**Kick-off: liquid handler for 24 microbioreactors**

Our customer sells single-use 15 mL culture vessels to process-development labs. They need a benchtop pipetting robot over two stations of twelve stirred microbioreactors, to run unattended in a safety cabinet. They will sell it with their own software and expect 100 machines a year.

Their vessel is fixed: 31 x 18 x 63 mm. From its middle, the capped port lies 8 mm to one side and the stirrer shaft 3 mm to the other. The cap stands 35 mm high and is 13 mm across. The stirrer head is an open 5.6 mm well with a vane. Sensor spots in the floor are read optically from below.

**Cultures**
- 37 °C; stirring up to 1,800 rpm, one speed per station.
- Each vessel gets its own mix of three gases. Whatever carries gas into the vessel tops comes off by hand and is autoclaved at 121 °C.

**Handling**
- Remove and replace caps; lift plate lids of 100 g.
- Dose up to 1 mL and up to 4 mL with disposable tips, which take 58 N to seat and 30 N to strip.
- Reach every well of six microplates (127.76 x 85.48 mm), and pass samples by tube to an outside analyser.
- Cross the deck in 2.5 s.

**Surroundings**
- Everything, including moving parts and hoses, stays within 1,050 mm wide, 650 mm deep and 780 mm high. People load from the front.
- 75 kg at most.
- 230 V, 500 W. The cabinet has no compressed air.
- On a stop signal all motion ends, nothing held may fall, and heating and gassing continue.
- Surfaces are wiped daily with 70 % alcohol.

We machine, fold sheet, weld and print in house. Regular suppliers cast, mould, extrude, forge, grind, plate and paint, and make rubber parts and circuit boards.

# The design

## What the vessels and the cabinet fix

The vessels are 18 mm wide, so they stand at 19 mm pitch. The deck has five places of 165 mm: tip stripper and sample cup, two stations, and two columns of three plates. That makes the base 825 mm wide.

The pipettes must go from the sample cup (y = 146) to the last well (y = 784.5), which is 638.5 mm. X gets 650 mm. The front row of wells sets Y, which gets 301 mm.

The load cases are:
- 58 N up into a pipette when a tip is seated
- 30 N when it is stripped
- a head of about 8 kg at full reach
- a run into the end stop at 400 mm/s

## Choices weighed at the limits

| Question | Taken | Alternative | Why it loses |
|---|---|---|---|
| Vessel layout | two rows of six | one row of twelve | each station grows by 6 x 19 = 114 mm; the swept width becomes 1,168 mm against 1,050 |
| Gantry | rear beam, arm held at one end | bridge on front and rear rails | the front rail and leg stand between hands and deck, to cure about 0.05 mm of sag in the bar |
| Y drive | linear motor | belt, with its motor at the arm's root | that motor needs moving leads of its own; the linear motor's coil rides in the head, where leads already go |
| Height | a stroke for each tool | one slide for the whole head | it lifts 78 N all the time and drives idle tools into the caps |
| Stirring | one orbiting plate | a motor on each vessel | shaft and port are 11 mm apart and the cap's rim takes 6.5, so a motor could be only 9 mm across |

## An arm held at one end

The arm is an aluminium bar on edge, 18 x 71 mm, with 65 mm left above the magnet groove. The head's middle reaches 372 mm beyond the bracket. Under the head's weight the bar itself sags by 78 x 372³ / (3 x 69,000 x 412,000) = 0.05 mm; twist and the give of the rails come on top and are to be measured. Sideways, at 2 m/s², the head's 16 N bend it by about 0.13 mm, which dies out after the stop.

The arm's carriage runs on two size 15 rails 70 mm apart. The head's moment loads the upper pair of blocks with 78 x 461 / 70 = 514 N, against 11.4 kN for each block.

| Axis | Needs | Has |
|---|---|---|
| X, belt | 12.6 kg x 2 m/s² = 25 N | 1.2 N m / 9.55 mm = 126 N; half of it lasting |
| Y, linear motor | 16 N, plus about 4 N from the chain | 30 N lasting |
| Pipette Z, belt | 58 N | 1.5 N m / 9.55 mm = 157 N; half of it lasting |

## One cable chain for two axes

Nothing electric sits on the X carriage, so one chain can go straight from beam to head. It lies on its side: X rolls its bend along, and Y opens the U. At the worst corner it needs π x 38 + √(310² + 325²) = 569 mm. There are 650 mm beyond the ties. The 38 mm radius is 7.6 times the thickest lead inside.

## Three tools in one head

Pipettes, lid lifter and decapper come down separately out of a cover that stays at one height. Between places X and Y move only when the tools report that they are up. Stripping is the exception: the chosen mandrel enters the fork's slot from the front while it is down.

The pipette slide travels 135 mm. An air cylinder brings only the chosen mandrel down another 30 mm, so its neighbours stay clear. That cylinder holds 88 N at 5 bar against the 58 N of a tip.

One screw drives two pistons, of 6 and 11 mm bore. Their 52 mm stroke sweeps 1.47 and 4.94 mL.

Two 34 mm suction cups lift the lids. At 0.5 bar each pulls 908 mm² x 0.05 = 45 N, against a 1 N lid. The gripper closes by a spring, so a loss of air doesn't open it.

## Twelve impellers from one plate

Two cranks move a plate in a circle of 1.5 mm radius. Each of its twelve pins drops into an impeller's well and pushes the vane round. A 1.5 mm pin sweeps 2.25 mm from the axis inside a 2.8 mm radius.

At 2,000 rpm the 290 g that orbit pull with 0.29 x 0.0015 x 209² = 19 N. Flats on the two crank discs balance this. Toothed pulleys keep the cranks in step. Their set screws must line up with a tooth gap within half a degree, and they are ordered so.

## Heat, gas and light around a vessel

The vessels hang by their flanges, so their length has no part in the gas seals' squeeze. A 50 W heater runs between the two rows, in an aluminium block round the vessels' lower ends. Beneath it the optical reader travels 260 mm by ±18 mm; the spots need 260 by ±16.5.

Each vessel has a gallery of its own, fed by three valves. Gas passes a restrictor, the station top and an O-ring into the clamp plate, which leads it to the vessel.

## Pieces at 100 machines a year

Most pieces are needed 100 to 800 times a year, too few for moulds or dies. They come from plate, bar and sheet.

| Pieces | Material | Process | What it asks of the shape |
|---|---|---|---|
| Side plates, beam, fascia | aluminium 6061-T6 | milled, painted | flat plates, rounded pockets |
| Station and head plates | aluminium 6061-T6 | milled, mostly anodised | few set-ups |
| Arm, bracket, X carriage | aluminium 6061-T6 | milled, nickel-plated | faces and dowels that locate |
| Columns | aluminium 6063-T6 | sawn tube, milled window | constant section |
| Skins, covers, head cover | aluminium 5052-H32 | laser, some folded or rolled, painted | one thickness, open bends |
| Chain tray, guard, shelf | stainless 304 | laser, folded | the same |
| Clamp plates | stainless 304 | milled | cross-drilled galleries, plugged |
| Cranks, mandrels, pins, knobs | stainless 303 | turned | round forms, few flats |
| Pistons | stainless 303 | turned, ground | plain cylinder |
| Deck panels, beam strips | phenolic laminate | milled | flat |
| Holders, cup, fork, glide strip | acetal | milled or turned | open nests |
| Screens | PETG | laser | flat |
| Pads; riser seals | NBR; silicone | laser | flat |
| Louvre strip | PA12 | powder printed | half-domes, which laser and folding can't form |

## Bought units, supply and stop

Rails, motors, belts, cylinders, gripper, valves, reader optics and drives are bought. So is a small 6 bar compressor, as the cabinet has no air.

One 24 V supply feeds two circuits. A stop brakes the electric drives and lets the gripper's valve drop out; half a second later it cuts the motor circuit and vents the air. Heaters and gas valves stay on the other circuit. End locks hold the raised lifter and decapper, a brake holds Z, the spring keeps the cap, and the vacuum keeps the lid.

## Building and servicing it

1. Electrics and reader go onto the floor while the deck is open; then the sides and the beam.
2. Each station is built on its own plate and lowered in.
3. The head is built on its arm, which four M5 screws then fix to the bracket.
4. The chain follows, and the cover slides on from the front.

For a new run, two knobs on each station free the stirrer plate and two more the clamp plate. Both belts on the linear axes have jack screws.

## Check against the brief

The model that follows doesn't yet have the air valves called for under stop, the plate holders moved back, a place for the tip racks or the reader's longer rail. These hold up its release.

- **Size:** met. Swept width is 940 mm, depth 587 and height 692 with the hose loops. The head passes 53 mm beyond the left side and 62 beyond the right.
- **Mass:** met by estimate, 67 kg; to be weighed.
- **Front loading:** met; no gantry rail or leg stands at the front.
- **Crossing:** met, 0.65 / 0.4 + 0.4 / 2 = 1.8 s.
- **Six plates, every well:** not shown for 96-well plates: 0.5 mm of Y is left at the front row, and the plate's play in its nest takes (86.1 - 85.48) / 2 = 0.3 mm of it. Missed by 1.75 mm for 384-well plates. The holders must move back; at the rear row the larger pipette has 9.5 mm to spare. Six plates and two parked lids fill all eight holders, so a place for the tip racks is still to be found.
- **Doses:** volumes met; accuracy to be tested.
- **Tip forces:** met by the drives. The right deck, 6 mm laminate over a 344 mm span, dips about 1 mm under 58 N.
- **Caps and lids:** the force on a lid is met. A cap is held by friction under the spring's 15 N, so pulling it is to be tested, as is long holding of a lid without power.
- **Samples to the analyser:** a drained cup and tube are provided; flow to be tested.
- **Stirring:** speed met, 2,000 rpm. A seized impeller could take 0.06 N m / 1.5 mm = 40 N, or three times that at the motor's peak torque, and bend its pin. The drive's torque must be limited to what one pin bears; that limit is to be worked out before release.
- **37 °C:** to be tested. The block surrounds only the lowest 10 mm of a vessel, across a small air gap.
- **Gas mix:** separate paths met; flow to be tested.
- **Autoclaving:** met in materials, stainless and EPDM. Two knobs must squeeze 24 O-rings; hand force and seal life are to be tested.
- **Reading the spots:** reach met across the rows. Along them the 260 mm travel has no reserve, so the first and last spots lie right at the end stops. The reader's rail must be longer and its stops further apart; alignment there and the signal are to be tested.
- **230 V, 500 W:** not shown yet. Left to themselves, the rated motors, heaters, valves and small units together would take 19.5 A x 24 V = 468 W before the supply's losses, and 26.5 A x 24 V = 636 W in the Y drive's short peaks. So the Y drive is held to its lasting 30 N, which covers the 20 N needed and ends the peaks, and the two heaters take turns: 468 - 50 = 418 W. The supply is ordered at least 88 % efficient, so the inlet takes 418 / 0.88 = 475 W, which leaves 25 W for the air valves called for under stop, the Z brake, the stop relay's coils and the boards' own electronics. None of these is in the sum; their draw must be added up first. The draw at the inlet is to be measured, both in everyday use and with every load on. Each heater gives 25 W on average when both are needed, and the 37 °C test must show that this is enough.
- **No outside compressed air:** met.
- **Stop:** heating and gassing continue, and raised tools are locked. Missed by the air-driven tools: the lifter's full stroke takes 125 / 150 = 0.8 s, so it moves on after the signal, and it can sink with its lid if the air is vented before it reaches its lock. Every air line to lifter, decapper and selectors must get a tight valve that the stop signal shuts, so that trapped air holds the tool at any height. The gripper needs none: its own valve drops out at the same signal, so that its jaws can only close. Open jaws do so by up to 6 mm each, which is still motion after the signal; the buyer must be asked whether it is allowed. How far the tools run on, and sink as air leaks, is to be tested; the valves' room in the head is to be worked out.
- **Alcohol:** to be tested on the screens. Acrylic can craze, so they are cut from PETG; before release a screwed-down sample must stand repeated wiping with 70 % alcohol. They unscrew for replacement.
- **Cable chain:** up to 570 mm hangs free on its side; its maker must confirm that span.

design.py (build123d, millimetres) builds the pieces and their assembly, and ends with product, the parts list, where each made piece names the folder of its shop programs. Its other words: bodies: what moves as one, the first standing still; joins: how the copies of a body hold; joints: a tree, each at 0 in the pose drawn; stops: copies that meet at the end of a range; loops: pins that close a linkage; couples: gears, screws, belts and cables; followers: pushed along until they touch; cables: drawn only; order: each copy with the way it comes from, and how far; show: about six seconds of the product at work; slings: cloth or cord fast to two bodies; yearly: how many are made in a year; spec: the ratings, loads, sizes and flows of such a product; drives: what moves each axis; tools: tool points with their payload. Part 1 of 6:

FILE: design.py
"""Benchtop pipetting robot over two stations of twelve stirred microbioreactors.

+x points to the machine's front, +y to its right. 
Frame and head pieces have the machine's origin, station pieces that of their station's centre line, repeated pieces their own."""
import math
from functools import cache

from build123d import *


X, Y, Z, NX, NY, NZ = (1, 0, 0), (0, 1, 0), (0, 0, 1), (-1, 0, 0), (0, -1, 0), (0, 0, -1)
CUT = Mode.SUBTRACT
HOME = Pos(0, 0, 0)


class Span:
    """A box given by its six faces."""

    def __init__(self, x0, x1, y0, y1, z0, z1):
        self.x0, self.x1, self.y0, self.y1, self.z0, self.z1 = x0, x1, y0, y1, z0, z1
        self.xm, self.ym, self.zm = (x0 + x1) / 2, (y0 + y1) / 2, (z0 + z1) / 2
        self.dx, self.dy, self.dz = x1 - x0, y1 - y0, z1 - z0

    def but(self, **faces):
        return Span(*(faces.get(k, getattr(self, k)) for k in ("x0", "x1", "y0", "y1", "z0", "z1")))


def about(x, y, dx, dy, z0, z1):
    return Span(x - dx / 2, x + dx / 2, y - dy / 2, y + dy / 2, z0, z1)


def row(middle, pitch, count):
    return [middle + (k - (count - 1) / 2) * pitch for k in range(count)]


def pair(middle, pitch):
    return row(middle, pitch, 2)


def aim(at, z, x=None):
    return Location(Plane(at, x_dir=x, z_dir=z))


def on(place, points):
    return [tuple((place * Pos(*p)).position) for p in points]


def back(way):
    return tuple(-v for v in way)


# ---------------------------------------------------------------- standard parts
JACK_THREAD, JACK_HEX, JACK_H = 2.84, 4.8, 4.8  # D-sub jack post, 4-40 UNC
PITCH = {2.5: 0.45, JACK_THREAD: 0.635, 3: 0.5, 4: 0.7, 5: 0.8, 6: 1, 8: 1.25, 16: 1}  # ISO metric threads, but for the jack post
CLEAR = {2.5: 2.9, 3: 3.4, 4: 4.5, 5: 5.5, 6: 6.6}
CAP_HEAD = {2.5: 4.5, 3: 5.5, 4: 7, 5: 8.5, 6: 10}
COUNTERBORE = {3: 6.5, 4: 8.5, 5: 9.5, 6: 11}
KEY = {2.5: 2, 3: 2.5, 4: 3, 5: 4, 6: 5}
BALL_BORE, BALL_RACE, BALL_D, BALL_W = 6, 8.2, 13, 5  # bearing 686
BALL_LIP = 11  # shoulder bore that touches the outer ring only
BALL_COLLAR = 8  # shoulder that touches the inner ring only
FITTING_HEX, FITTING_H, FITTING_THREAD = 10, 16.7, 4  # push-in fitting M5 for 4 mm tube
STEEP, DOWEL_D, DOWEL_L = 60, 4, 12  # the angle of long lead-ins; locating dowels
END_THREAD = 11  # depth of the M4 holes under the deck's screws and in the posts
WASHER = {3: (3.2, 7, 0.5), 4: (4.3, 9, 0.8)}  # ISO 7089: bore, outside, thickness
CLINCH = {3: (4.2, 6.3, 1.5), 4: (5.4, 7.9, 2)}  # self-clinching nuts: hole, body, height
GROMMET_HOLE, GROMMET_BORE, GROMMET_D, GROMMET_T = 25, 19, 31, 2
CORD, GLAND, GROOVE = 1.5, 1.25, 2  # O-rings in round grooves are squeezed by a sixth
STOP_PAD, STOP, STOP_PITCH = Span(0, 4, -12, 12, 0, 12), Span(4, 14, -12, 12, 0, 12), 14  # end stop behind its rubber pad
Y_PAD, Y_STOP, Y_STOP_PITCH = STOP_PAD.but(y0=-24, y1=24, z1=14), STOP.but(y0=-24, y1=24, z1=14), 17  # wider than the rail, so that it takes the head on the carriage's body
X_PAD, X_STOP = STOP_PAD.but(z1=26), STOP.but(z1=26)  # taller than the rail, so that it takes the arm and head on the whole end of the block
SENSOR, SENSOR_GAP = Span(-10, 10, -4, 4, 0, 8), 1.5  # inductive home sensor


class Guide:
    """A profile rail and its carriage; the rail's underside lies on z = 0 and runs along x."""

    def __init__(self, name, width, high, pitch, rows, screw, sink, top, gap, across, length, holes, deep, grams_m, grams):
        self.__dict__.update(locals())

    def rail_holes(self, length):
        return [(x, y, self.high - self.sink) for x in row(0, self.pitch, int((length - 10) // self.pitch) + 1) for y in self.rows]

    def block_holes(self, above=0):
        return [(x, y, self.top + above) for x in pair(0, self.holes[0]) for y in pair(0, self.holes[1])]


RAIL_15 = Guide("15, standard, 11.4 kN", 15, 15, 60, (0,), 4, 5.5, 28, 4.3, 34, 61, (26, 26), 5, 1450, 180)
RAIL_WIDE = Guide("miniature wide 15, long, 8.9 kN", 42, 9.5, 40, (-11.5, 11.5), 4, 4.5, 16, 3.4, 60, 74, (35, 45), 4.5, 2860, 215)
RAIL_12 = Guide("miniature 12, long, 3.72 kN", 12, 8, 25, (0,), 3, 4.5, 13, 3, 27, 45, (20, 20), 3.5, 650, 54)
RAIL_9 = Guide("miniature 9, long, 2.55 kN", 9, 6.5, 20, (0,), 3, 3.5, 10, 2, 20, 40, (16, 15), 3, 380, 26)


class Motor:
    """A square-flanged motor; the flange lies on z = 0 and the shaft points to +z."""

    def __init__(self, side, length, pitch, pilot, shaft, reach, tapped=True, rear=()):
        self.__dict__.update(locals())

    def holes(self, above=0):
        return [(x, y, above) for x in pair(0, self.pitch) for y in pair(0, self.pitch)]


X_MOTOR = Motor(56.4, 56, 47.14, 38.1, 8, 21, tapped=False, rear=((44, 20),))  # NEMA 23 with encoder
Z_MOTOR = Motor(42.3, 68, 31, 22, 8, 24, rear=((40, 25), (32, 14)))  # NEMA 17 with planetary gearhead, brake and encoder
STIR_MOTOR = Motor(42.3, 41, 31, 22, 5, 24)  # brushless, NEMA 17 flange
PUMP_MOTOR = Motor(42.3, 34, 31, 22, 8, 100)  # NEMA 17 with Tr8 screw
READER_MOTOR = Motor(42.3, 40, 31, 22, 8, 330)  # NEMA 17 with Tr8 screw
NUT_FLANGE, NUT_T, NUT_BARREL, NUT_L, NUT_PITCH = 22, 3.5, 10.2, 15, 16  # Tr8 flanged nut


class Belt:
    """A toothed belt and its pulley of twenty teeth."""

    def __init__(self, pitch, width, backing, land, depth, root, tip, face, flange_d, flange_t, hub_d, hub_l):
        self.__dict__.update(locals())
        self.teeth = 20
        self.r = self.teeth * pitch / (2 * math.pi)
        self.middle = hub_l + flange_t + face / 2  # from the hub's end to the belt's middle


HTD = Belt(3, 9, 0.8, 0.38, 1.15, 1.8, 1.0, 10.3, 23, 1.2, 14, 7.5)  # HTD 3M, 60 mm a turn
GT2 = Belt(2, 6, 0.38, 0.25, 0.7, 1.1, 0.6, 7, 16, 1, 16, 7)
IDLER_W = HTD.face + 2 * HTD.flange_t
IDLER_LIFT = 1  # between the wheel and the plate that carries it
BELT_LIFT, IDLER_TRAVEL = IDLER_LIFT + IDLER_W / 2, 8
TENSIONER, JACK_AT = Span(-6, 6, -9, 9, 0, 8), (-5, 3)  # the idler's nut, which a jack screw draws along its way; x points to the motor
TENSION_WALL, TENSION_DEPTH, JACK_L = 13, 5, 20
CLAMP_L, CLAMP_T, CLAMP_SCREW_OFF, CLAMP_SCREW_PITCH = 30, 7, 9.65, 18  # belt clamp

# ---------------------------------------------------------------- base and beam
WIDTH, SKIN_T, SIDE_T = 825, 2, 10
IN_L, IN_R, MID = SKIN_T + SIDE_T, WIDTH - SKIN_T - SIDE_T, WIDTH / 2
BASE_X, BASE_Z, DECK_Z, DECK_TOP, FRONT_X = 447, 12, 127, 133, 470
COLUMN_X, BEAM_Z, TOP_Z = 82, 297, 462
SIDE_OUTLINE = [(38, BASE_Z, 3), (BASE_X, BASE_Z), (BASE_X, DECK_Z), (117, DECK_Z, 9), (COLUMN_X, 243, 20), (COLUMN_X, TOP_Z), (0, TOP_Z), (0, 130, 20)]
FLOOR = Span(38, 435, IN_L, IN_R, 15, 23)
FRONT_PANEL = Span(FLOOR.x1, BASE_X, IN_L, IN_R, BASE_Z, DECK_Z)
FASCIA, FASCIA_R, FASCIA_POCKET = Span(BASE_X, FRONT_X, 0, WIDTH, 33, DECK_Z), 12, (15, 165, 52)
REAR_RAIL = Span(56, 91, IN_L, IN_R, 107, DECK_Z)
REAR_T = 1.5
REAR_LINE = [(62, FLOOR.z1), (36, FLOOR.z1), (2, DECK_Z + REAR_T), (70, DECK_Z + REAR_T)]
REAR_VENTS = row(MID, 14, 36)
COLUMN, COLUMN_WALL = Span(0, 70, -35, 35, DECK_Z + REAR_T, BEAM_Z), 4
COLUMN_WINDOW, WINDOW_R = Span(0, COLUMN_WALL, -29, 29, *pair(COLUMN.zm, 130)), 6  # the X motor comes out through it
COLUMN_COVER, COLUMN_PITCH, OUTLET_Z = Span(-2, 0, -32, 32, COLUMN.z0 + 2, COLUMN.z1 - 2), 124, 260
COLUMN_YS = (IN_L + COLUMN.dy / 2, IN_R - COLUMN.dy / 2)
COLUMN_BACKS = [Pos(0, y, 0) for y in COLUMN_YS]
FEET = [(x, y, FLOOR.z0) for x in (75, 420) for y in (42, MID, WIDTH - 42)]
FOOT_D, FOOT_STUD = 20, FLOOR.dz
FANS, FAN_SIDE, FAN_T, FAN_PITCH, FAN_BORE = [(93, 69), (353, 69)], 60, 25, 50, 57
GRILLE_RADII, GRILLE_SLOT, GRILLE_SPOKES, GRILLE_SPOKE = (11, 15, 19, 23, 27), 2, 7, 3.5
BOSSES, BOSS_D, BOSS_H, BOSS_SEAT, BOSS_SCREW = [(153, 40), (415, 40)], 24, 12, 4, 5
SKIN_HOLES = [(74.5, 274), (95, 166.5)]
PORT_PLATE, PORT_WINDOW = Span(206, 305, -1.5, 0, 58, 102), Span(215, 296, 0, IN_L, 62, 98)
DSUB_X, ROUND_X, USB_XS, DSUB_PITCH = 224.5, 248.5, (275, 290), 25  # D-sub 9 and USB-C to their standards
DSUB_CUT, DSUB_SLANT = (11.4, 20.5), 10  # IEC 60807-3 cut-out for a socket behind the panel
USB, USB_PLAY = Span(-1.7, 1.7, -4.5, 4.5, -10, 0), 0.4  # the socket's nose, and its play in the laser-cut slot
DRAIN_OPENING = Span(246.5, 262.5, 0, IN_L, 38.5, 47.5)
INLET_AT, INLET_CUT, INLET_PITCH = (165, 75), (47.5, 27.5), 40  # IEC C14 with switch and fuse
GAS_INLETS = [(105, z) for z in row(75, 19, 3)]
BEAM_PLATE = Span(0, 15, IN_L, IN_R, BEAM_Z + 10, TOP_Z - 10)
BEAM_LID = Span(0, COLUMN_X, IN_L, IN_R, BEAM_PLATE.z1, TOP_Z)
BEAM_FLOOR = Span(0, COLUMN_X, IN_L, IN_R, BEAM_Z, BEAM_PLATE.z0)
STRIP_X = COLUMN_X + 3
STRIPS = [Span(COLUMN_X, STRIP_X, 0, WIDTH, *z) for z in ((BEAM_Z, 376), (386, 422), (432, TOP_Z))]
TRAY_T, TRAY_LIP, GUARD, CHAIN_TRAY = 2, 11, Span(-22, 42, IN_L, 181, TOP_Z, 507), Span(-22, 42, 181, IN_R, TOP_Z, 490)
GLIDE = Span(11, 70, 114, IN_R - 2, TOP_Z, TOP_Z + TRAY_T + 3)  # the chain rolls and swings out on it, clear of the beam's edge and the tray's screws
GLIDE_REBATE = GLIDE.but(x1=CHAIN_TRAY.x1 + 0.5, z1=TOP_Z + TRAY_T)  # for the tray's foot
TRAY_WALL_X, TRAY_HOLE = 6, (80, 484)
DRAIN_Y, CLIP_X, CLIP_ZS, DRAIN_VALVE = 30, -11, (380, 435), Span(-23, 0, 18, 42, 317, 337)

# ---------------------------------------------------------------- deck
PLACE_PITCH, DECK_REAR, DECK_NOTCH, DECK_GAP = 165, COLUMN.x1 + 1, 124, 0.4
STATION_YS = (1.5 * PLACE_PITCH, 2.5 * PLACE_PITCH)
STATIONS = [Pos(0, y, 0) for y in STATION_YS]
DECK_SCREW_XS = (81, 457)
SEAM = Span(DECK_REAR, FRONT_X, 0, 1, DECK_Z, DECK_TOP)  # rubber strip between two deck plates, squeezed by a fifth
PILLARS, PILLAR_D = [(131, 35), (287, 67)], 12  # under the two screws beside the tip stripper
HOLDER, PLATE_NEST, HOLDER_FLOOR = about(0, 0, 100, 155, 0, 24), (86.1, 128.4), 12  # ANSI/SLAS microplate 85.48 x 127.76
HOLDER_WALL, HOLDER_POSTS, HOLDER_NOTCH, HOLDER_LEAD_IN = 67, (48, 58), 6, 2.5  # the end walls' length; where the side posts begin and end
HOLDER_XS, HOLDER_YS, HOLDER_PIN_PITCH = (397, 293, 189), (577, 735), 84
HOLDERS = [(HOLDER_XS[0], y) for y in STATION_YS] + [(x, y) for y in HOLDER_YS for x in HOLDER_XS]  # the first two park the lids
PIN_D, PIN_L, PIN_SEAT = 5, 12, 5
BIN_PIN = (214, 44)
POST = Span(159, 185, 48, 108, DECK_TOP, 245)
SHELF = Span(134, 326, 45, 118, POST.z1, 257)
SHELF_TAPER_X, SHELF_TIP, SHELF_NOSE_Y, SHELF_BEVEL = 238, 7, 92, 1
FORK, FORK_Y, FORK_SLOTS = Span(284, 320, 66, 162, 245, 251), 147, ((298, 8.2), (312, 14.6))  # a mandrel enters its slot from the front, and rises out of its tip
CUP_AT, CUP_D, CUP_Z, CUP_TOP, STEM_D, STEM_FLAT, STEM_FLAT_W = (135, 146), 40, 197, 246, 28, 12.5, 14
STEM_FOOT_D, STEM_FOOT_H = 36, 3
CUP_SPIGOT, CUP_WALL, CUP_FLOOR, STEM_BORE, STEM_PORT_Z, CUP_TUBE_HOLE = (20, 6), 1.5, 10, 6.8, 156, (96, 146)

# ---------------------------------------------------------------- X axis
X_RANGE = (-135, 515)
ARM = Span(87, 541, 175, 193, 370, 441)
ARM_ROOT = ARM.but(x1=132, z0=361, z1=446)
X_RAIL_Y0, X_RAIL_Y1, X_RAIL_ZS = IN_L + X_STOP.x1, IN_R - X_STOP.x1, (357, 427)  # the end stops back onto the side plates
X_CARRIAGE = Span(BEAM_PLATE.x1 + RAIL_15.top, BEAM_PLATE.x1 + RAIL_15.top + 12, X_RAIL_Y0 - X_RANGE[0], X_RAIL_Y1 - X_RANGE[1], 338, 446)
X_RAIL_L = X_RAIL_Y1 - X_RAIL_Y0
RAIL_SHOULDER = BEAM_PLATE.but(x0=BEAM_PLATE.x1, x1=BEAM_PLATE.x1 + 1, z1=X_RAIL_ZS[0] - RAIL_15.width / 2)  # the lower rail is set against it
X_RAILS = [aim((BEAM_PLATE.x1, (X_RAIL_Y0 + X_RAIL_Y1) / 2, z), X, Y) for z in X_RAIL_ZS]
X_BLOCKS = [aim((BEAM_PLATE.x1, y, z), X, Y) for z in X_RAIL_ZS for y in pair(X_CARRIAGE.ym, X_CARRIAGE.dy - RAIL_15.length)]
BRACKET = Span(ARM.x0, 118, ARM.y1, ARM.y1 + 60, ARM_ROOT.z0, ARM_ROOT.z1)
ARM_DOWELS, ARM_DOWEL_L = [(103.5, ARM.y1, z) for z in pair(ARM_ROOT.zm, 40)], 16
TONGUES = [BRACKET.but(x0=X_CARRIAGE.x1, x1=BRACKET.x0, z0=a.z1 + 1, z1=b.z0 - 1) for a, b in zip(STRIPS, STRIPS[1:])]
BRACKET_DOWELS = [(BRACKET.x0, BRACKET.y0 + 37, t.zm) for t in TONGUES]
X_BELT_X, X_BELT_Z, X_BELT_C = X_CARRIAGE.x0 - HTD.backing - HTD.r, BEAM_FLOOR.z1 + BELT_LIFT, 735  # belt 1530-3M
X_MOTOR_AT, X_IDLER_Y = aim((X_BELT_X, COLUMN_YS[1], BEAM_FLOOR.z0), Z, X), COLUMN_YS[1] - X_BELT_C
X_IDLER_AT = aim((X_BELT_X, X_IDLER_Y, BEAM_FLOOR.z1), Z, X)
X_TENSIONER_AT = aim((X_BELT_X, X_IDLER_Y, BEAM_FLOOR.z0 + TENSION_DEPTH), NZ, Y)
X_SENSOR_HOLE = (19.5, 22)
X_CLAMP_AT = aim((X_CARRIAGE.x0, X_IDLER_Y + 58 * HTD.pitch, X_BELT_Z), NX, NY)
X_TAB = X_CARRIAGE.but(y0=X_CLAMP_AT.position.Y - CLAMP_L / 2, y1=X_CLAMP_AT.position.Y + CLAMP_L / 2, z0=X_BELT_Z - 5.5)

# ---------------------------------------------------------------- Y axis and head frame
Y_RANGE = (-45, 256)
HEAD, COVER_T, COVER_R, STEP_Y, STEP_Z = Span(164, 304, 88, 368, 263, 593), 2, 25, 259, 299
Y_RAIL_Z = 415
Y_BLOCK = aim((HEAD.xm, ARM.y1, Y_RAIL_Z), Y, X)
Y_RAIL_X0, Y_RAIL_X1 = HEAD.xm - RAIL_WIDE.length / 2 + Y_RANGE[0], HEAD.xm + RAIL_WIDE.length / 2 + Y_RANGE[1]
Y_RAIL_L = Y_RAIL_X1 - Y_RAIL_X0
Y_RAIL = aim(((Y_RAIL_X0 + Y_RAIL_X1) / 2, ARM.y1, Y_RAIL_Z), Y, X)
TRACK = Span(138, ARM.x1 - 4, ARM.ym - 6.5, ARM.ym + 6.5, ARM.z0, ARM.z0 + 6)  # magnet track in the arm's underside
TRACK_END_PLAY, TRACK_SIDE_PLAY = 1, 0.2  # the groove's sides guide the track, whose length scatters by half a millimetre
SCALE = Span(200, ARM.x1 - 2, ARM.y1, ARM.y1 + 1, ARM.z0 + 3, ARM.z0 + 11)  # read optically, as it lies beside the magnets
BACK_T, BACK_FLANGE = 1.5, 18
SPINE = Span(HEAD.x0 + BACK_T, 298, ARM.y1 + RAIL_WIDE.top, ARM.y1 + RAIL_WIDE.top + 10, 294, 556)
FORCER = Span(186, 282, ARM.y0 - 2, SPINE.y0, 341, ARM.z0 - 0.8)
READ_HEAD = Span(252, 278, SCALE.y1 + 0.5, SPINE.y0, *pair(SCALE.zm, 12))
TOP_PLATE = Span(SPINE.x0, 290, 98, 345, SPINE.z1, SPINE.z1 + 8)
TOP_DOWELS = [(x, SPINE.ym, SPINE.z1) for x in (172, 284)]
HOOD_X, HOOD_ZS, HOOD_W, HOOD_H, HOOD_OUT = 204, row(421.5, 27.6, 11), 19, 15, 6
COVER_SCREW_X, COVER_SCREW_ZS = 174, ((291, 429, 567), (327, 447, 567))
LAMP_AT, LAMP_D = (HEAD.x1, 150, 284), 6
HEAD_TRAY, TRAY_FLANGE = Span(SPINE.x0, HEAD.x1 - COVER_T - 1, HEAD.y0 + COVER_T + 2.5, STEP_Y, HEAD.z0, 305), Span(0, 0, 98, 248, HEAD.z0, 285)

# ---------------------------------------------------------------- cable chain, for X and Y
# It lies on its side with its pivots upright, so both axes move in its plane of bending. It is held only at the ties and on the head:
# with X its bend rolls along the beam, and with Y the U opens, as the links peel off the tray's wall and swing out over the deck.
# The links bend one way only, which keeps them between that wall and the head's back.
CHAIN_Z, CHAIN_W, CHAIN_H, CHAIN_LINK, CHAIN_PIVOT, CHAIN_R = GLIDE.z1, 22, 28, 25, 9, 38
CHAIN_XS, CHAIN_ENDS = (20, 150), (130, 140)  # the end on the beam and the end on the head
TIE_Y, TIE_PITCH, TIE_W, TIE_T, TIE_EYE_X, TIE_EYE_D, TIE_EYE_T = CHAIN_ENDS[1] + sum(X_RANGE) / 2, 13, 2.5, 1, 47, 8, 2  # the chain is fixed at mid-travel; left of the ties it is only a duct
TIES = [Pos(0, y, CHAIN_Z - TIE_T) for y in pair(TIE_Y - CHAIN_LINK / 2, TIE_PITCH)]  # round the link that ends there
TIE_GROOVE = GLIDE.but(y0=TIE_Y - CHAIN_LINK, y1=TIE_Y, z0=CHAIN_Z - TIE_T)
CHAIN_OPEN = CHAIN_XS[1] + Y_RANGE[1] - CHAIN_XS[0]  # across the U, with the head at the arm's tip
CHAIN_REACH = math.pi * CHAIN_R + math.hypot(CHAIN_OPEN - 2 * CHAIN_R, (X_RANGE[1] - X_RANGE[0]) / 2)  # from the ties to either front corner of the travel: two tightest bends and a slanting run
CHAIN_SLACK = 3 * CHAIN_LINK
CHAIN_LINKS = math.ceil((TIE_Y - CHAIN_ENDS[0] + CHAIN_REACH + CHAIN_SLACK) / CHAIN_LINK)  # so that it stays over the tray at the right end of X
CHAIN_L = CHAIN_LINKS * CHAIN_LINK
CHAIN_BEND_Y = (CHAIN_L - math.pi * (CHAIN_XS[1] - CHAIN_XS[0]) / 2 + sum(CHAIN_ENDS)) / 2
CHAIN_SHELF = Span(120, HEAD.x0, CHAIN_ENDS[1] - 18, CHAIN_ENDS[1] + 62, CHAIN_Z - 16, CHAIN_Z)
CABLE_HOLE = (112, CHAIN_Z + CHAIN_H / 2)  # in the head's back

# ---------------------------------------------------------------- Z axis and pipettes
Z_TRAVEL, SELECT_TRAVEL, Z_RAIL_X, Z_BLOCK_Z = 135, 30, 240, 517
Z_BLOCK = aim((Z_RAIL_X, SPINE.y1, Z_BLOCK_Z), Y, Z)
Z_RAIL_L = Z_TRAVEL + RAIL_12.length
Z_RAIL = aim((Z_RAIL_X, SPINE.y1, Z_BLOCK_Z - Z_TRAVEL / 2), Y, Z)
Z_BELT_X, Z_BELT_Y, Z_MOTOR_Z, Z_BELT_C = 272, SPINE.y1 + BELT_LIFT, 530, 220.5  # belt 501-3M
Z_MOTOR_AT, Z_IDLER_Z = aim((Z_BELT_X, SPINE.y0, Z_MOTOR_Z), Y, Z), Z_MOTOR_Z - Z_BELT_C
Z_IDLER_AT = aim((Z_BELT_X, SPINE.y1, Z_IDLER_Z), Y, Z)
Z_TENSIONER_AT = aim((Z_BELT_X, SPINE.y0 + TENSION_DEPTH, Z_IDLER_Z), NY, Z)
Z_PLATE = Span(168, Z_BELT_X - HTD.r - HTD.backing, SPINE.y1 + RAIL_12.top, SPINE.y1 + RAIL_12.top + 8, 470, 550)
Z_CLAMP_AT = aim((Z_PLATE.x1, Z_BELT_Y, Z_MOTOR_Z - 15 * HTD.pitch), X, NZ)
Z_RIB = Z_PLATE.but(x0=255, y0=Z_BELT_Y - 5, z1=Z_PLATE.z0 + CLAMP_L)
PIPETTE_XS, PIPETTE_Y, PIPETTE_Z = row(193, 20, 3), 276, 478  # 1 mL, 5 mL and drain; the mandrels' shoulder
PIPETTES = [Pos(x, PIPETTE_Y, PIPETTE_Z) for x in PIPETTE_XS]
SELECT_OFF = 4  # a mandrel stands so far behind its cylinder, so that both pipettes reach into the sample cup
SELECTOR, SELECTOR_TABLE = Span(*pair(SELECT_OFF, 19.5), Z_PLATE.y1 - PIPETTE_Y, -17, 0, 70), Span(*pair(SELECT_OFF, 16), -16.8, -11, 0, 70)
MANDREL_HOLDER = Span(-6.5, SELECTOR_TABLE.x1, SELECTOR_TABLE.y1, 8, 0, 12)
HOLDER_FLANGE = MANDREL_HOLDER.but(y1=-7, z1=42)
MANDREL_L, MANDREL_BORE, MANDREL_SEAT, MANDREL_DS = 93, 4, 8, (10, 14)
MANDREL_R, MANDREL_TOP = MANDREL_SEAT / 2 - 0.02, MANDREL_HOLDER.z1 + 0.1  # the stem stands proud, so that the fitting seals on it
MANDREL_STEM = [(MANDREL_R, 0), (MANDREL_R, MANDREL_TOP - 0.3), (MANDREL_R - 0.3, MANDREL_TOP)]
MANDREL_SMALL = [(2.9, -MANDREL_L), (3.4, 1 - MANDREL_L), (3.8, 13 - MANDREL_L), (3.8, 24 - MANDREL_L), (MANDREL_DS[0] / 2, 26 - MANDREL_L)]  # cone for 1 mL tips, neck for the fork
MANDREL_LARGE = [(5.7, -MANDREL_L), (6.4, 1 - MANDREL_L), (MANDREL_DS[1] / 2, 18 - MANDREL_L)]  # cone for 5 mL tips

# ---------------------------------------------------------------- plunger pump: 52 mm sweeps 1.47 and 4.94 mL
PLUNGER_TRAVEL, PUMP_X, PUMP_Y = 52, 220, 131
PUMP_PLATE = Span(242, 250, PUMP_Y - 31, PUMP_Y + 31, 306, TOP_PLATE.z0)
PUMP_FOOT = PUMP_PLATE.but(x0=198, x1=PUMP_PLATE.x0, z1=PUMP_PLATE.z0 + 8)
YOKE = Span(208, PUMP_PLATE.x0 - RAIL_9.top, PUMP_Y - 27, PUMP_Y + 27, PUMP_FOOT.z1, PUMP_FOOT.z1 + RAIL_9.length)
BARREL = PUMP_PLATE.but(x0=YOKE.x0, x1=PUMP_PLATE.x0, z0=YOKE.z1 + NUT_T + 3 + PLUNGER_TRAVEL, z1=486)
PISTON_YS, PISTON_BORES, PISTON_L, BARREL_DEPTH = (PUMP_Y + 19, PUMP_Y - 19), (6, 11), 63, 57.5
PISTON_LAND, PISTON_THREAD, PISTON_PLAY = 1.5, 7, 0.15  # only its O-ring touches the bore, and centres it while its screw is tightened
PUMP_MOTOR_AT = aim((PUMP_X, PUMP_Y, PUMP_FOOT.z0), Z, X)
PUMP_NUT_AT = aim((PUMP_X, PUMP_Y, YOKE.z1), Z, X)
PUMP_RAIL_L = PLUNGER_TRAVEL + RAIL_9.length
PUMP_BLOCK = aim((PUMP_PLATE.x0, PUMP_Y, YOKE.zm), NX, Z)
PUMP_RAIL = aim((PUMP_PLATE.x0, PUMP_Y, YOKE.zm + PLUNGER_TRAVEL / 2), NX, Z)

# ---------------------------------------------------------------- lid lifter and decapper
LID_TRAVEL, CAP_TRAVEL, JAW_TRAVEL = 125, 50, 6
TOOL_PLATE = Span(225, 233, 290, 336, 388, TOP_PLATE.z0)
TOOL_SHELF = Span(192, 269, TOOL_PLATE.y0, 342, TOOL_PLATE.z0 - 8, TOOL_PLATE.z0)
LID_Y, CAP_Y, POST_L = 304, 322, 230
LID_FACE, CAP_FACE = TOOL_PLATE.x0 - RAIL_9.top, TOOL_PLATE.x1 + RAIL_9.top
LID_BLOCK, CAP_BLOCK = aim((LID_FACE, LID_Y, 410), X, Z), aim((CAP_FACE, CAP_Y, 455), NX, Z)
LID_POST, CAP_POST = aim((LID_FACE, LID_Y, 446), X, Z), aim((CAP_FACE, CAP_Y, 462), NX, Z)
LID_ROD_X, CAP_ROD_X, CYLINDER_D, CYLINDER_DEAD, ROD_D, ROD_THREAD = 202, 259, 12, 40, 4, 8
LID_BAR = Span(190, LID_FACE, 295, 356, 299, 313)
LID_LUG = LID_BAR.but(x0=196, y1=2 * LID_Y - LID_BAR.y0, z1=362)
SUCKER_X, SUCKER_YS, SUCKER_D, SUCKER_H, LID_PORT_Y = 199, (LID_Y, 345), 34, 22, 334
LID_PIN_AT = (208, sum(SUCKER_YS) / 2, LID_BAR.z0)
GRIPPER_AT, GRIPPER_D, GRIPPER_H, GRIPPER_PITCH = Pos(CAP_ROD_X, 318, 300), 52, 38, 36
CAP_FOOT = about(GRIPPER_AT.position.X, GRIPPER_AT.position.Y, 32, 46, GRIPPER_AT.position.Z + GRIPPER_H, GRIPPER_AT.position.Z + GRIPPER_H + 8)
CAP_LUG = CAP_FOOT.but(x1=265, y0=CAP_Y - 8, y1=CAP_Y + 8, z1=377)
JAW_TURNS = [Rot(0, 0, 45 + turn) for turn in (0, 180)]
JAWS = [GRIPPER_AT * turn for turn in JAW_TURNS]
JAW, FINGER, PRONG = Span(-4, 4, 2, 25.5, -4, 5), Span(-5, 5, 0.5, 27.5, -10, -4), Span(-5, 5, 0.5, 6, -21, -10)
FINGER_HOLES, PRONG_HOLLOW, PRONG_BEVEL = (12, 22), 8, 2.5  # the hollow's edges take a cap by its rim, from outside
SWITCH_AT, SWITCH_D = (GRIPPER_D / 2 - 1.5, -6), 7
LOCK_D, REED = 9, Span(-2.5, 2.5, -CYLINDER_D / 2 - 4, 1 - CYLINDER_D / 2, 0, 14)  # a cylinder's end lock and its switches

# ---------------------------------------------------------------- culture station
ROWS_X, VESSEL_OFF, VESSEL_PITCH, POCKET_Z = 260.5, 19.5, 19, 139.5
VESSEL_YS = row(0, VESSEL_PITCH, 6)
VESSEL, VESSEL_LID = about(0, 0, 29, 16.6, 0, 61), about(0, 0, 31, 18, 61, 63)  # 15 mL vessel, 31 x 18 x 63
PORT_OFF, SHAFT_OFF, SPARGE_OFF, GAS_OFF, SPOT_OFFS = -8, 3, 11, 24.5, (-9, -3)  # outward from a vessel's middle
PORT_D, CAP_D, CAP_H, IMPELLER_D, CRANK = 10, 12, 35, 11, 1.5
WELL_D, WELL_DEPTH, VANE_T, VANE_LEAD = 5.6, 7, 0.6, 46  # a pin drops into the impeller's open head at any angle, and comes round to its vane


def spots(off, z):
    """One point at each of the twelve places."""
    return [(ROWS_X + side * (VESSEL_OFF + off), y, z) for side in (1, -1) for y in VESSEL_YS]


STATION_PLATE = Span(DECK_REAR, FRONT_X, -PLACE_PITCH / 2 + DECK_GAP, PLACE_PITCH / 2 - DECK_GAP, DECK_Z, DECK_TOP)
STATION_TOP = Span(102, 321, -77, 77, 188, 203)
REBATE, VESSEL_PLAY, CUSP = VESSEL_LID.dz + 0.05, 0.4, 3  # a vessel hangs by its flange, so that its height has no part in its seal's squeeze
VESSEL_Z = STATION_TOP.z1 - REBATE - VESSEL.z1
STATION_POSTS, STATION_POST_D = [(x, y) for x in (111, 312) for y in pair(0, 136)], 10
HEAT_BLOCK = Span(223, 298, -75, 60, DECK_TOP + WASHER[4][2], 150)  # on nylon washers, which keep its heat from the plate
HEATER, PROBE = (6, 120, 145), (3, 25, 136.6)  # diameter, length, height: the heater runs along all the vessels, the probe lies between the middle ones
HEATER_AT, PROBE_AT = aim((ROWS_X, HEATER[1] / 2, HEATER[2]), NY), aim((HEAT_BLOCK.x0, 0, PROBE[2]), X)
PANE, PANE_SEAT = about(0, 0, 13, 103, -1, 0), about(0, 0, 14, 112, -1, 0)  # glass over the reader's holes
PANES = [Pos(x, 0, DECK_TOP) for x in pair(ROWS_X, 2 * VESSEL_OFF + sum(SPOT_OFFS))]
CUTOUT_AT, CUTOUT_PITCH, CUTOUT_TABS, LEAD_HOLE, BUSH_D = (ROWS_X, -66, HEAT_BLOCK.z1), 24, 9, (212, 71.2), 10
CLAMP_PLATE = about(ROWS_X, 0, 110, STATION_TOP.dy, STATION_TOP.z1, STATION_TOP.z1 + 8)
STUD_HEAD, STUD_D, STUD_SHANK, STUD_RELIEF, STUD_POINT, STUD_L = (8, 2), 6, 9, 1.6, 2.5, 21  # pressed in from below; its shank locates the plate, its M5 takes the knob
CLAMP_STUDS = [(ROWS_X, y, STATION_TOP.z1 - 4) for y in pair(0, 142)]
CAP_HOLE, CAP_LEAD_IN, CRANK_HOLE, GAS_HOLE = 13.6, 15.2, 6, 1.6
STUD_HOLE, STUD_LEAD_IN, STUD_STEP, STUD_NECK = 6.1, 9, 5.5, 5.3  # upside down, the clamp plate stops on the studs' shoulders
PORT_RING, PORT_CORD, RING_MOUTH, RING_GLAND, DOVETAIL = 3, 2, 6.7, 1.6, 76  # an undercut seat keeps the O-ring; it is squeezed by a fifth
RING_FLOOR = RING_MOUTH + 2 * RING_GLAND / math.tan(math.radians(DOVETAIL))
RING_SEATS = spots(GAS_OFF, CLAMP_PLATE.z0) + spots(SPARGE_OFF, CLAMP_PLATE.z0)
GALLERY_Z, GAS_TUBE, BARB_L, BARB_THREAD, NIPPLE_HEX_H = CLAMP_PLATE.z0 + 4.5, 2, 4, 3, 3
STIR_BELT_C = 50
CRANK_XS = pair(147, STIR_BELT_C)  # the rear one is driven
DRIVE_PLATE = Span(100 + CRANK, 200 + CRANK, -55, 55, 209, 215)
STIRRER = Span(183 + CRANK, ROWS_X + 31 + CRANK, -60, 60, DRIVE_PLATE.z1, DRIVE_PLATE.z1 + 4)
STIRRER_STUDS = [(192 + CRANK, y, DRIVE_PLATE.z0) for y in pair(0, 50)]
STIRRER_PIN_D, PIN_COLLAR, NEEDLE_D, NEEDLE_L, NEEDLE_POINT = 2, (3, 1.5), 1.5, 18.5, 2
KNOB_D, KNOB_FLATS, KNOB_H, KNOB_THREAD = 14, 12, 16, 12
CRANK_FLAT, JOURNAL_D = 5.5, BALL_BORE - 0.02  # what is left of the two discs opposite this flat balances the 290 g that orbit
CRANK_Z, CRANK_DISC, STIR_PULLEY_Z, COUPLING = 161, (42, STATION_TOP.z1 + 0.5, DRIVE_PLATE.z0 - 0.5), 171, (16, 143, 170)
JOURNAL_FLAT, JOURNAL_FLAT_Z = JOURNAL_D / 2 - 0.5, STIR_PULLEY_Z + GT2.hub_l + 1  # in line with the crank pin, so that the set screws, each in line with a tooth gap, time the two cranks
DRIVE_COVER, CLEAR_SIDE = STATION_TOP.but(x1=203, z0=DECK_TOP + 0.5, z1=201), Span(204, 314, 0, 3, DECK_TOP + 0.5, 201)
CLEAR_FRONT = Span(STATION_TOP.x1, STATION_TOP.x1 + 5, -68, 68, DECK_TOP + 0.5, 202)
MANIFOLD, LANES, ELBOW_OFF = Span(149, 213, -66, 66, DECK_Z - 10, DECK_Z), row(0, VESSEL_PITCH / 2, 12), 4.5
LANE_PORTS, RISER_X = [(MANIFOLD.x1, y, MANIFOLD.zm) for y in LANES], MANIFOLD.x1 + ELBOW_OFF
RESTRICTOR_AT, RESTRICTOR_L = FITTING_THREAD + 1, 5  # how deep it lies in its port, behind the elbow
RISER_D, RISER_SEAL = 3, about(RISER_X, 0, 8, 114, DECK_TOP, DECK_TOP + 1.5)
RISER_TOP = RISER_SEAL.z1 + 0.5
COMB, COMB_XS, COMB_ZS = about(0, 65, 8, 8, DECK_TOP, 174), pair(ROWS_X, 60), row(162, 3.2, 6)  # holds the front row's tubes clear of the vessels
BANK, BANK_XS = about(0, 0, 14, 116, -22, 0), row(181, 16, 3)  # one bank of twelve valves for each gas

# ---------------------------------------------------------------- reader and electrics
READER_RANGE, CROSS_RANGE, READER_Y, READER_RAIL_X, READER_SCREW_X = (0, 260), (-18, 18), STATION_YS[0] + VESSEL_YS[0], 280, 315
READER_RAIL_L = READER_RANGE[1] + RAIL_12.length
READER_BLOCK = aim((READER_RAIL_X, READER_Y, FLOOR.z1), Z, Y)
READER_RAIL = aim((READER_RAIL_X, READER_Y + READER_RANGE[1] / 2, FLOOR.z1), Z, Y)
READER_SLIDE = Span(250, 332, READER_Y - 20, READER_Y + 20, FLOOR.z1 + RAIL_12.top, 58)
READER_BRACKET = Span(READER_SCREW_X - 23, READER_SCREW_X + 23, 152, 162, FLOOR.z1, 69)
READER_MOTOR_AT = aim((READER_SCREW_X, READER_BRACKET.y0, READER_BRACKET.zm), Y, X)
READER_NUT_AT = aim((READER_SCREW_X, READER_SLIDE.y0, READER_BRACKET.zm), NY, X)
CROSS_STAGE = Span(222, 345, READER_Y - 14, READER_Y + 14, READER_SLIDE.z1, 76)
CROSS_TABLE = about(ROWS_X, READER_Y, 30, 28, CROSS_STAGE.z1 + 0.2, 82)
OPTICS = about(ROWS_X, READER_Y, 30, 28, CROSS_TABLE.z1, 122)
SUPPLY = Span(94, 221, 525, 755, FLOOR.z1, FLOOR.z1 + 40.5)
FUSES = Span(245, 295, 520, 650, FLOOR.z1, FLOOR.z1 + 30)
TERMINAL_XS, TERMINAL_Y, EARTH_AT, EARTH_LUG_T, LOCK_WASHER_T = row(SUPPLY.xm, 9.5, 9), SUPPLY.y1 - 9, (195, 785, FLOOR.z1), 0.8, 0.5
SIDE_EARTH_AT = aim((208, WIDTH, INLET_AT[1]), NY, X)  # toothed washers on bare spots bond the side plate and the skin that carries the inlet
X_DRIVE = Span(250, 326, 670, 788, FLOOR.z1, FLOOR.z1 + 34)
STOP_RELAY = Span(350, 395, 690, 788, FLOOR.z1, FLOOR.z1 + 60)
COMPRESSOR = Span(150, 200, 48, 148, FLOOR.z1, FLOOR.z1 + 58)
DUMP_VALVE = Span(85, 115, 70, 130, FLOOR.z1, FLOOR.z1 + 32)
REGULATORS = Span(66, 116, 400, 490, FLOOR.z1, FLOOR.z1 + 40)
REGULATOR_YS = row(REGULATORS.ym, 22, 3)
Y_DRIVE = Span(PUMP_PLATE.x1, 275, 104, 158, 322, 388)
AIR_VALVES = Span(PUMP_PLATE.x1, 285, 104, 158, 400, 484)
VACUUM_PUMP = Span(248, 272, 232, 296, TOP_PLATE.z1, TOP_PLATE.z1 + 22)
VACUUM_INTAKE, FILTER_D, FILTER_L = (VACUUM_PUMP.xm, VACUUM_PUMP.y1, VACUUM_PUMP.zm), 14, 18  # the filter keeps spray out of the pump
HUB = Span(168, 220, 224, 246, TOP_PLATE.z1, TOP_PLATE.z1 + 12)
THROTTLE, THROTTLE_XS, THROTTLE_Y = about(0, 0, 10.5, 50, 0, 12), (230, 241.5), 252  # for the lid lifter and the decapper
SELECT_THROTTLE_XS, SELECT_THROTTLE_Y = row(266.5, 11, 3), 143  # for the three selectors
THROTTLES = [Pos(x, y, TOP_PLATE.z1) for xs, y in ((THROTTLE_XS, THROTTLE_Y), (SELECT_THROTTLE_XS, SELECT_THROTTLE_Y)) for x in xs]
BOARD_T, AXIS_BOARD, STATION_BOARD, BOARD_EDGE = 2, (166, 74), (134, 64), 5
SHORT_STANDOFF, LONG_STANDOFF, CLINCH_STANDOFF, STANDOFF_STUD, PLUG_H = 8, 30, 10, 4, BOARD_T + 7
AXIS_PLUGS = {
    **{name: (x, 29) for name, x in (("power", 65), ("bus", 49), ("bus out", 31.5), ("drive", 13), ("motor A", -4.5), ("motor B", -24), ("encoder", -37.5), ("fan 1", -49.5), ("fan 2", -59), ("stop", -68.5))},
    **{name: (x, -29) for name, x in (("coil", 68), ("vacuum", 58), ("valves", 41), ("tools", 13.5), ("optics", -11))}, **{f"sensor {k + 1}": (x, -29) for k, x in enumerate(row(-45, 10.5, 5)[::-1])},
    "USB": (-68, -2),
}
STATION_PLUGS = {"power": (48, -24), "bus": (28, -24), "motor": (0, -24), "valves": (-32, -24), "cut-out": (50, 24), "heater": (36, 24), "probe": (8, 24), "bus out": (-25, 24), "USB": (-55, -4)}
BASE_BOARD_AT = aim((385, 590, FLOOR.z1 + SHORT_STANDOFF), Z, Y)
HEAD_BOARD_AT = aim((HEAD.x0 + CLINCH_STANDOFF, 132, 375), X, Z)
STATION_BOARD_AT = aim((BANK_XS[1], 0, MANIFOLD.z0 - LONG_STANDOFF), NZ, Y)


def board_holes(size, above=0):
    return [(x, y, above) for x in pair(0, size[0] - 2 * BOARD_EDGE) for y in pair(0, size[1] - 2 * BOARD_EDGE)]


def rail_ends(rail, length):
    return [rail * Rot(0, 0, turn) * Pos(length / 2, 0, 0) for turn in (180, 0)]


X_STOPS, Y_STOPS = rail_ends(X_RAILS[1], X_RAIL_L), rail_ends(Y_RAIL, Y_RAIL_L)
Z_STOPS, READER_STOPS = rail_ends(Z_RAIL, Z_RAIL_L), rail_ends(READER_RAIL, READER_RAIL_L)
X_SENSOR = aim((BEAM_PLATE.x1, 45, X_RAIL_ZS[1] - RAIL_15.across / 2 - SENSOR_GAP - SENSOR.y1), X, Y)
Z_SENSOR = aim((Z_RAIL_X - RAIL_12.across / 2 - SENSOR_GAP - SENSOR.y1, SPINE.y1, 530), Y, Z)
READER_SENSOR = aim((READER_RAIL_X - RAIL_12.across / 2 - SENSOR_GAP - SENSOR.y1, READER_Y, FLOOR.z1), Z, Y)

# ---------------------------------------------------------------- screws
FASTENINGS = []

class Screws:
    """Like screws whose heads bear at the points and which go in along way; at: the places of the unit that they belong to."""

    def __init__(self, kind, d, length, way, points, body="frame", at=(HOME,)):
        self.kind, self.d, self.length, self.way, self.points, self.body, self.at = kind, d, length, way, points, body, at
        self.name = f"{kind} screw M{d}x{length}"
        self.first = 1 + sum(len(s.points) * len(s.at) for s in FASTENINGS if s.name == self.name)
        FASTENINGS.append(self)

    def places(self):
        return [unit * aim(p, back(self.way)) for unit in self.at for p in self.points]

    def copies(self, unit=0):
        return [f"{self.name}-{self.first + unit * len(self.points) + k}" for k in range(len(self.points))]


CAP, CSK, BUTTON, SET, PEEK, THUMB = "Cap", "Countersunk", "Button", "Set", "PEEK", "Thumb"


def both_sides(kind, d, length, inset, points):
    return [Screws(kind, d, length, way, [(x, y, z) for x, z in points]) for way, y in ((Y, inset), (NY, WIDTH - inset))]


def stop_screws(stops, way, body="frame", stop=STOP, length=16):
    return Screws(CSK, 3, length, way, [p for s in stops for p in on(s, [(stop.xm, y, stop.z1) for y in pair(0, STOP_PITCH)])], body)


def jack_screw(place, way, body="frame"):
    return Screws(SET, 3, JACK_L, way, on(place, [(TENSION_WALL - JACK_L, *JACK_AT)]), body)


def sensor_screw(place, way, body="frame"):
    return Screws(CSK, 3, 12, way, on(place, [(4, 0, SENSOR.z1)]), body)


def foot_screws(unit, way=NZ):
    return Screws(CAP, 4, 10, way, [(unit.xm, y, unit.z0 + 3) for y in pair(unit.ym, unit.dy - 10)])


def deck_screws(ys, at=(HOME,)):
    return Screws(CSK, 4, 16, NZ, [(x, y, DECK_TOP) for x in DECK_SCREW_XS for y in ys], at=at)


FLOOR_SCREWS = both_sides(CSK, 4, 20, SKIN_T, [(x, FLOOR.zm) for x in (90, 225, 380)])
PANEL_SCREWS = both_sides(CSK, 4, 20, SKIN_T, [(FRONT_PANEL.xm, z) for z in (60, 108)])
REAR_RAIL_SCREWS = both_sides(CSK, 4, 20, SKIN_T, [(x, REAR_RAIL.zm) for x in pair(REAR_RAIL.xm, 19)])
COLUMN_SCREWS = both_sides(CSK, 4, 14, SKIN_T, [(COLUMN.xm, z) for z in pair(COLUMN.zm, COLUMN_PITCH)])
COLUMN_COVER_SCREWS = Screws(BUTTON, 3, 6, X, [(COLUMN_COVER.x0, y, z) for y in pair(0, 40) for z in pair(COLUMN.zm, COLUMN_WINDOW.dz + 16)], at=COLUMN_BACKS)
BEAM_SCREWS = both_sides(CSK, 5, 20, SKIN_T, [(BEAM_PLATE.xm, z) for z in (345, 392, 440)])
BEAM_FLOOR_ENDS = both_sides(CSK, 4, 20, SKIN_T, [(72, BEAM_FLOOR.zm)])
SKIN_SCREWS = both_sides(BUTTON, 3, 8, 0, SKIN_HOLES)
BOSS_SCREWS = both_sides(CAP, BOSS_SCREW, 16, -BOSS_SEAT, BOSSES)
FASCIA_SCREWS = Screws(CAP, 4, 20, X, [(FRONT_PANEL.x0, y, FASCIA.zm) for y in row(MID, 190, 5)])
KICK_SCREWS = Screws(BUTTON, 4, 20, NX, [(BASE_X, y, FLOOR.zm) for y in row(MID + 15, 325, 3)])
REAR_LOW_SCREWS = Screws(CSK, 3, 12, Z, [(53, y, FLOOR.z0) for y in row(MID, 230, 4)])
REAR_TOP_SCREWS = Screws(BUTTON, 3, 8, NZ, [(63, y, DECK_Z + REAR_T) for y in row(MID, 200, 4)])
FAN_SCREWS = Screws(CAP, 4, 30, NY, [(u, IN_L + FAN_T, v) for x, z in FANS for u in pair(x, FAN_PITCH) for v in pair(z, FAN_PITCH)])
PORT_SCREWS = Screws(BUTTON, 3, 8, Y, [(x, PORT_PLATE.y0, PORT_PLATE.zm) for x in pair(PORT_PLATE.xm, 90)])
INLET_SCREWS = Screws(BUTTON, 3, 10, NY, [(INLET_AT[0], WIDTH + 3, z) for z in pair(INLET_AT[1], INLET_PITCH)])
SUPPLY_SCREWS = Screws(CSK, 4, 12, Z, [(x, y, FLOOR.z0) for x in pair(SUPPLY.xm, 95) for y in pair(SUPPLY.ym, 150)])
X_DRIVE_SCREWS, RELAY_SCREWS, COMPRESSOR_SCREWS, FUSE_SCREWS, DUMP_SCREWS, REGULATOR_SCREWS = (foot_screws(unit) for unit in (X_DRIVE, STOP_RELAY, COMPRESSOR, FUSES, DUMP_VALVE, REGULATORS))
PILLAR_LOW_SCREWS, PILLAR_TOP_SCREWS = (Screws(CSK, 4, length, way, [(*p, z) for p in PILLARS]) for length, way, z in ((16, Z, FLOOR.z0), (14, NZ, DECK_TOP)))
EARTH_SCREW = Screws(BUTTON, 4, 8, NZ, [(*EARTH_AT[:2], FLOOR.z1 + EARTH_LUG_T + LOCK_WASHER_T)])
SIDE_EARTH_SCREW = Screws(BUTTON, 4, 20, NY, on(SIDE_EARTH_AT, [(0, 0, -LOCK_WASHER_T)]))
BASE_BOARD_SCREWS = Screws(BUTTON, 3, 6, NZ, on(BASE_BOARD_AT, board_holes(AXIS_BOARD, BOARD_T)))
READER_RAIL_SCREWS = Screws(CAP, 3, 10, NZ, on(READER_RAIL, RAIL_12.rail_holes(READER_RAIL_L)))
READER_STOP_SCREWS, READER_SENSOR_SCREW = stop_screws(READER_STOPS, NZ), sensor_screw(READER_SENSOR, NZ)
READER_SLIDE_SCREWS = Screws(CAP, 3, 20, NZ, on(READER_BLOCK, RAIL_12.block_holes(17)), "reader slide")
READER_NUT_SCREWS = Screws(CAP, 3, 10, Y, on(READER_NUT_AT, [(x, 0, NUT_T) for x in pair(0, NUT_PITCH)]), "reader slide")
READER_MOTOR_SCREWS = Screws(CSK, 3, 14, NY, on(READER_MOTOR_AT, READER_MOTOR.holes(READER_BRACKET.dy)))
READER_BRACKET_SCREWS = Screws(CSK, 4, 14, Z, [(x, READER_BRACKET.ym, FLOOR.z0) for x in pair(READER_SCREW_X, 18)])
CROSS_SCREWS = Screws(CAP, 3, 20, NZ, [(300, y, CROSS_STAGE.z1 - 4) for y in pair(READER_Y, 18)], "reader slide")
OPTICS_SCREWS = Screws(CAP, 3, 8, NZ, [(x, READER_Y, OPTICS.z0 + 3) for x in pair(ROWS_X, 23)], "reader")
X_RAIL_SCREWS = Screws(CAP, 4, 16, NX, [p for rail in X_RAILS for p in on(rail, RAIL_15.rail_holes(X_RAIL_L))])
X_STOP_SCREWS, X_SENSOR_SCREW = stop_screws(X_STOPS, NX, stop=X_STOP, length=30), sensor_screw(X_SENSOR, NX)
BEAM_FLOOR_SCREWS = Screws(CSK, 4, 20, Z, [(BEAM_PLATE.xm, y, BEAM_Z) for y in row(MID, 150, 5)])
BEAM_LID_SCREWS = Screws(CSK, 4, 20, NZ, [(BEAM_PLATE.xm, y, TOP_Z) for y in row(MID, 180, 5)])
X_CARRIAGE_SCREWS = Screws(CAP, 4, 12, NX, [p for b in X_BLOCKS for p in on(b, RAIL_15.block_holes(8))], "carriage")
X_MOTOR_SCREWS = Screws(CAP, 4, 14, Z, on(X_MOTOR_AT, X_MOTOR.holes(-5)))
X_IDLER_SCREW = Screws(CAP, 4, 30, NZ, on(X_IDLER_AT, [(0, 0, IDLER_LIFT + IDLER_W)]))
X_JACK = jack_screw(X_TENSIONER_AT, Y)
X_CLAMP_SCREWS = Screws(CAP, 3, 20, NX, on(X_CLAMP_AT, [(x, CLAMP_SCREW_OFF, -X_CARRIAGE.dx) for x in pair(0, CLAMP_SCREW_PITCH)]), "carriage")
X_PULLEY_AT = X_MOTOR_AT * Pos(0, 0, BEAM_FLOOR.dz + BELT_LIFT - HTD.middle)
X_PULLEY_SCREW = Screws(SET, 3, 3, NX, on(X_PULLEY_AT, [(X_MOTOR.shaft / 2 + 2.5, 0, HTD.hub_l / 2)]), "X rotor")
STRIP_ROWS = [Screws(BUTTON, 3, 8, NX, [(STRIP_X, y, part.zm) for y in row(MID, 100, 8)]) for part in (BEAM_FLOOR, BEAM_LID)]
STRIP_ENDS = [Screws(BUTTON, 3, 8, NX, [(STRIP_X, y, z) for y in pair(MID, WIDTH - 2 * SKIN_T - SIDE_T) for z in zs]) for zs in ((368,), (393, 415), (440,))]
TRAY_SCREWS = Screws(BUTTON, 3, 8, NZ, [(36, y, GLIDE_REBATE.z1) for y in pair(GUARD.ym, 130) + row(CHAIN_TRAY.ym, 290, 3)])
GLIDE_SCREWS = Screws(CSK, 3, 12, NZ, [(21, y, GLIDE.z1) for y in row(520, 180, 4)])
CHAIN_SCREWS = [Screws(BUTTON, 3, length, NZ, [(u, y - 9, CHAIN_Z + 3) for u in pair(x, 11)], body) for x, y, length, body in zip(CHAIN_XS, CHAIN_ENDS, (16, 6), ("frame", "head"))]
TIE_SCREWS = Screws(BUTTON, 3, 16, NZ, [p for tie in TIES for p in on(tie, [(TIE_EYE_X, 0, TIE_EYE_T)])])
CLIP_SCREWS = Screws(BUTTON, 3, 8, X, [(-2, DRAIN_Y + 9, z) for z in CLIP_ZS])
DRAIN_VALVE_SCREWS = Screws(BUTTON, 3, 8, X, [(-2, y, DRAIN_VALVE.zm) for y in (DRAIN_VALVE.y1 + 5, DRAIN_VALVE.y1 + 13)])
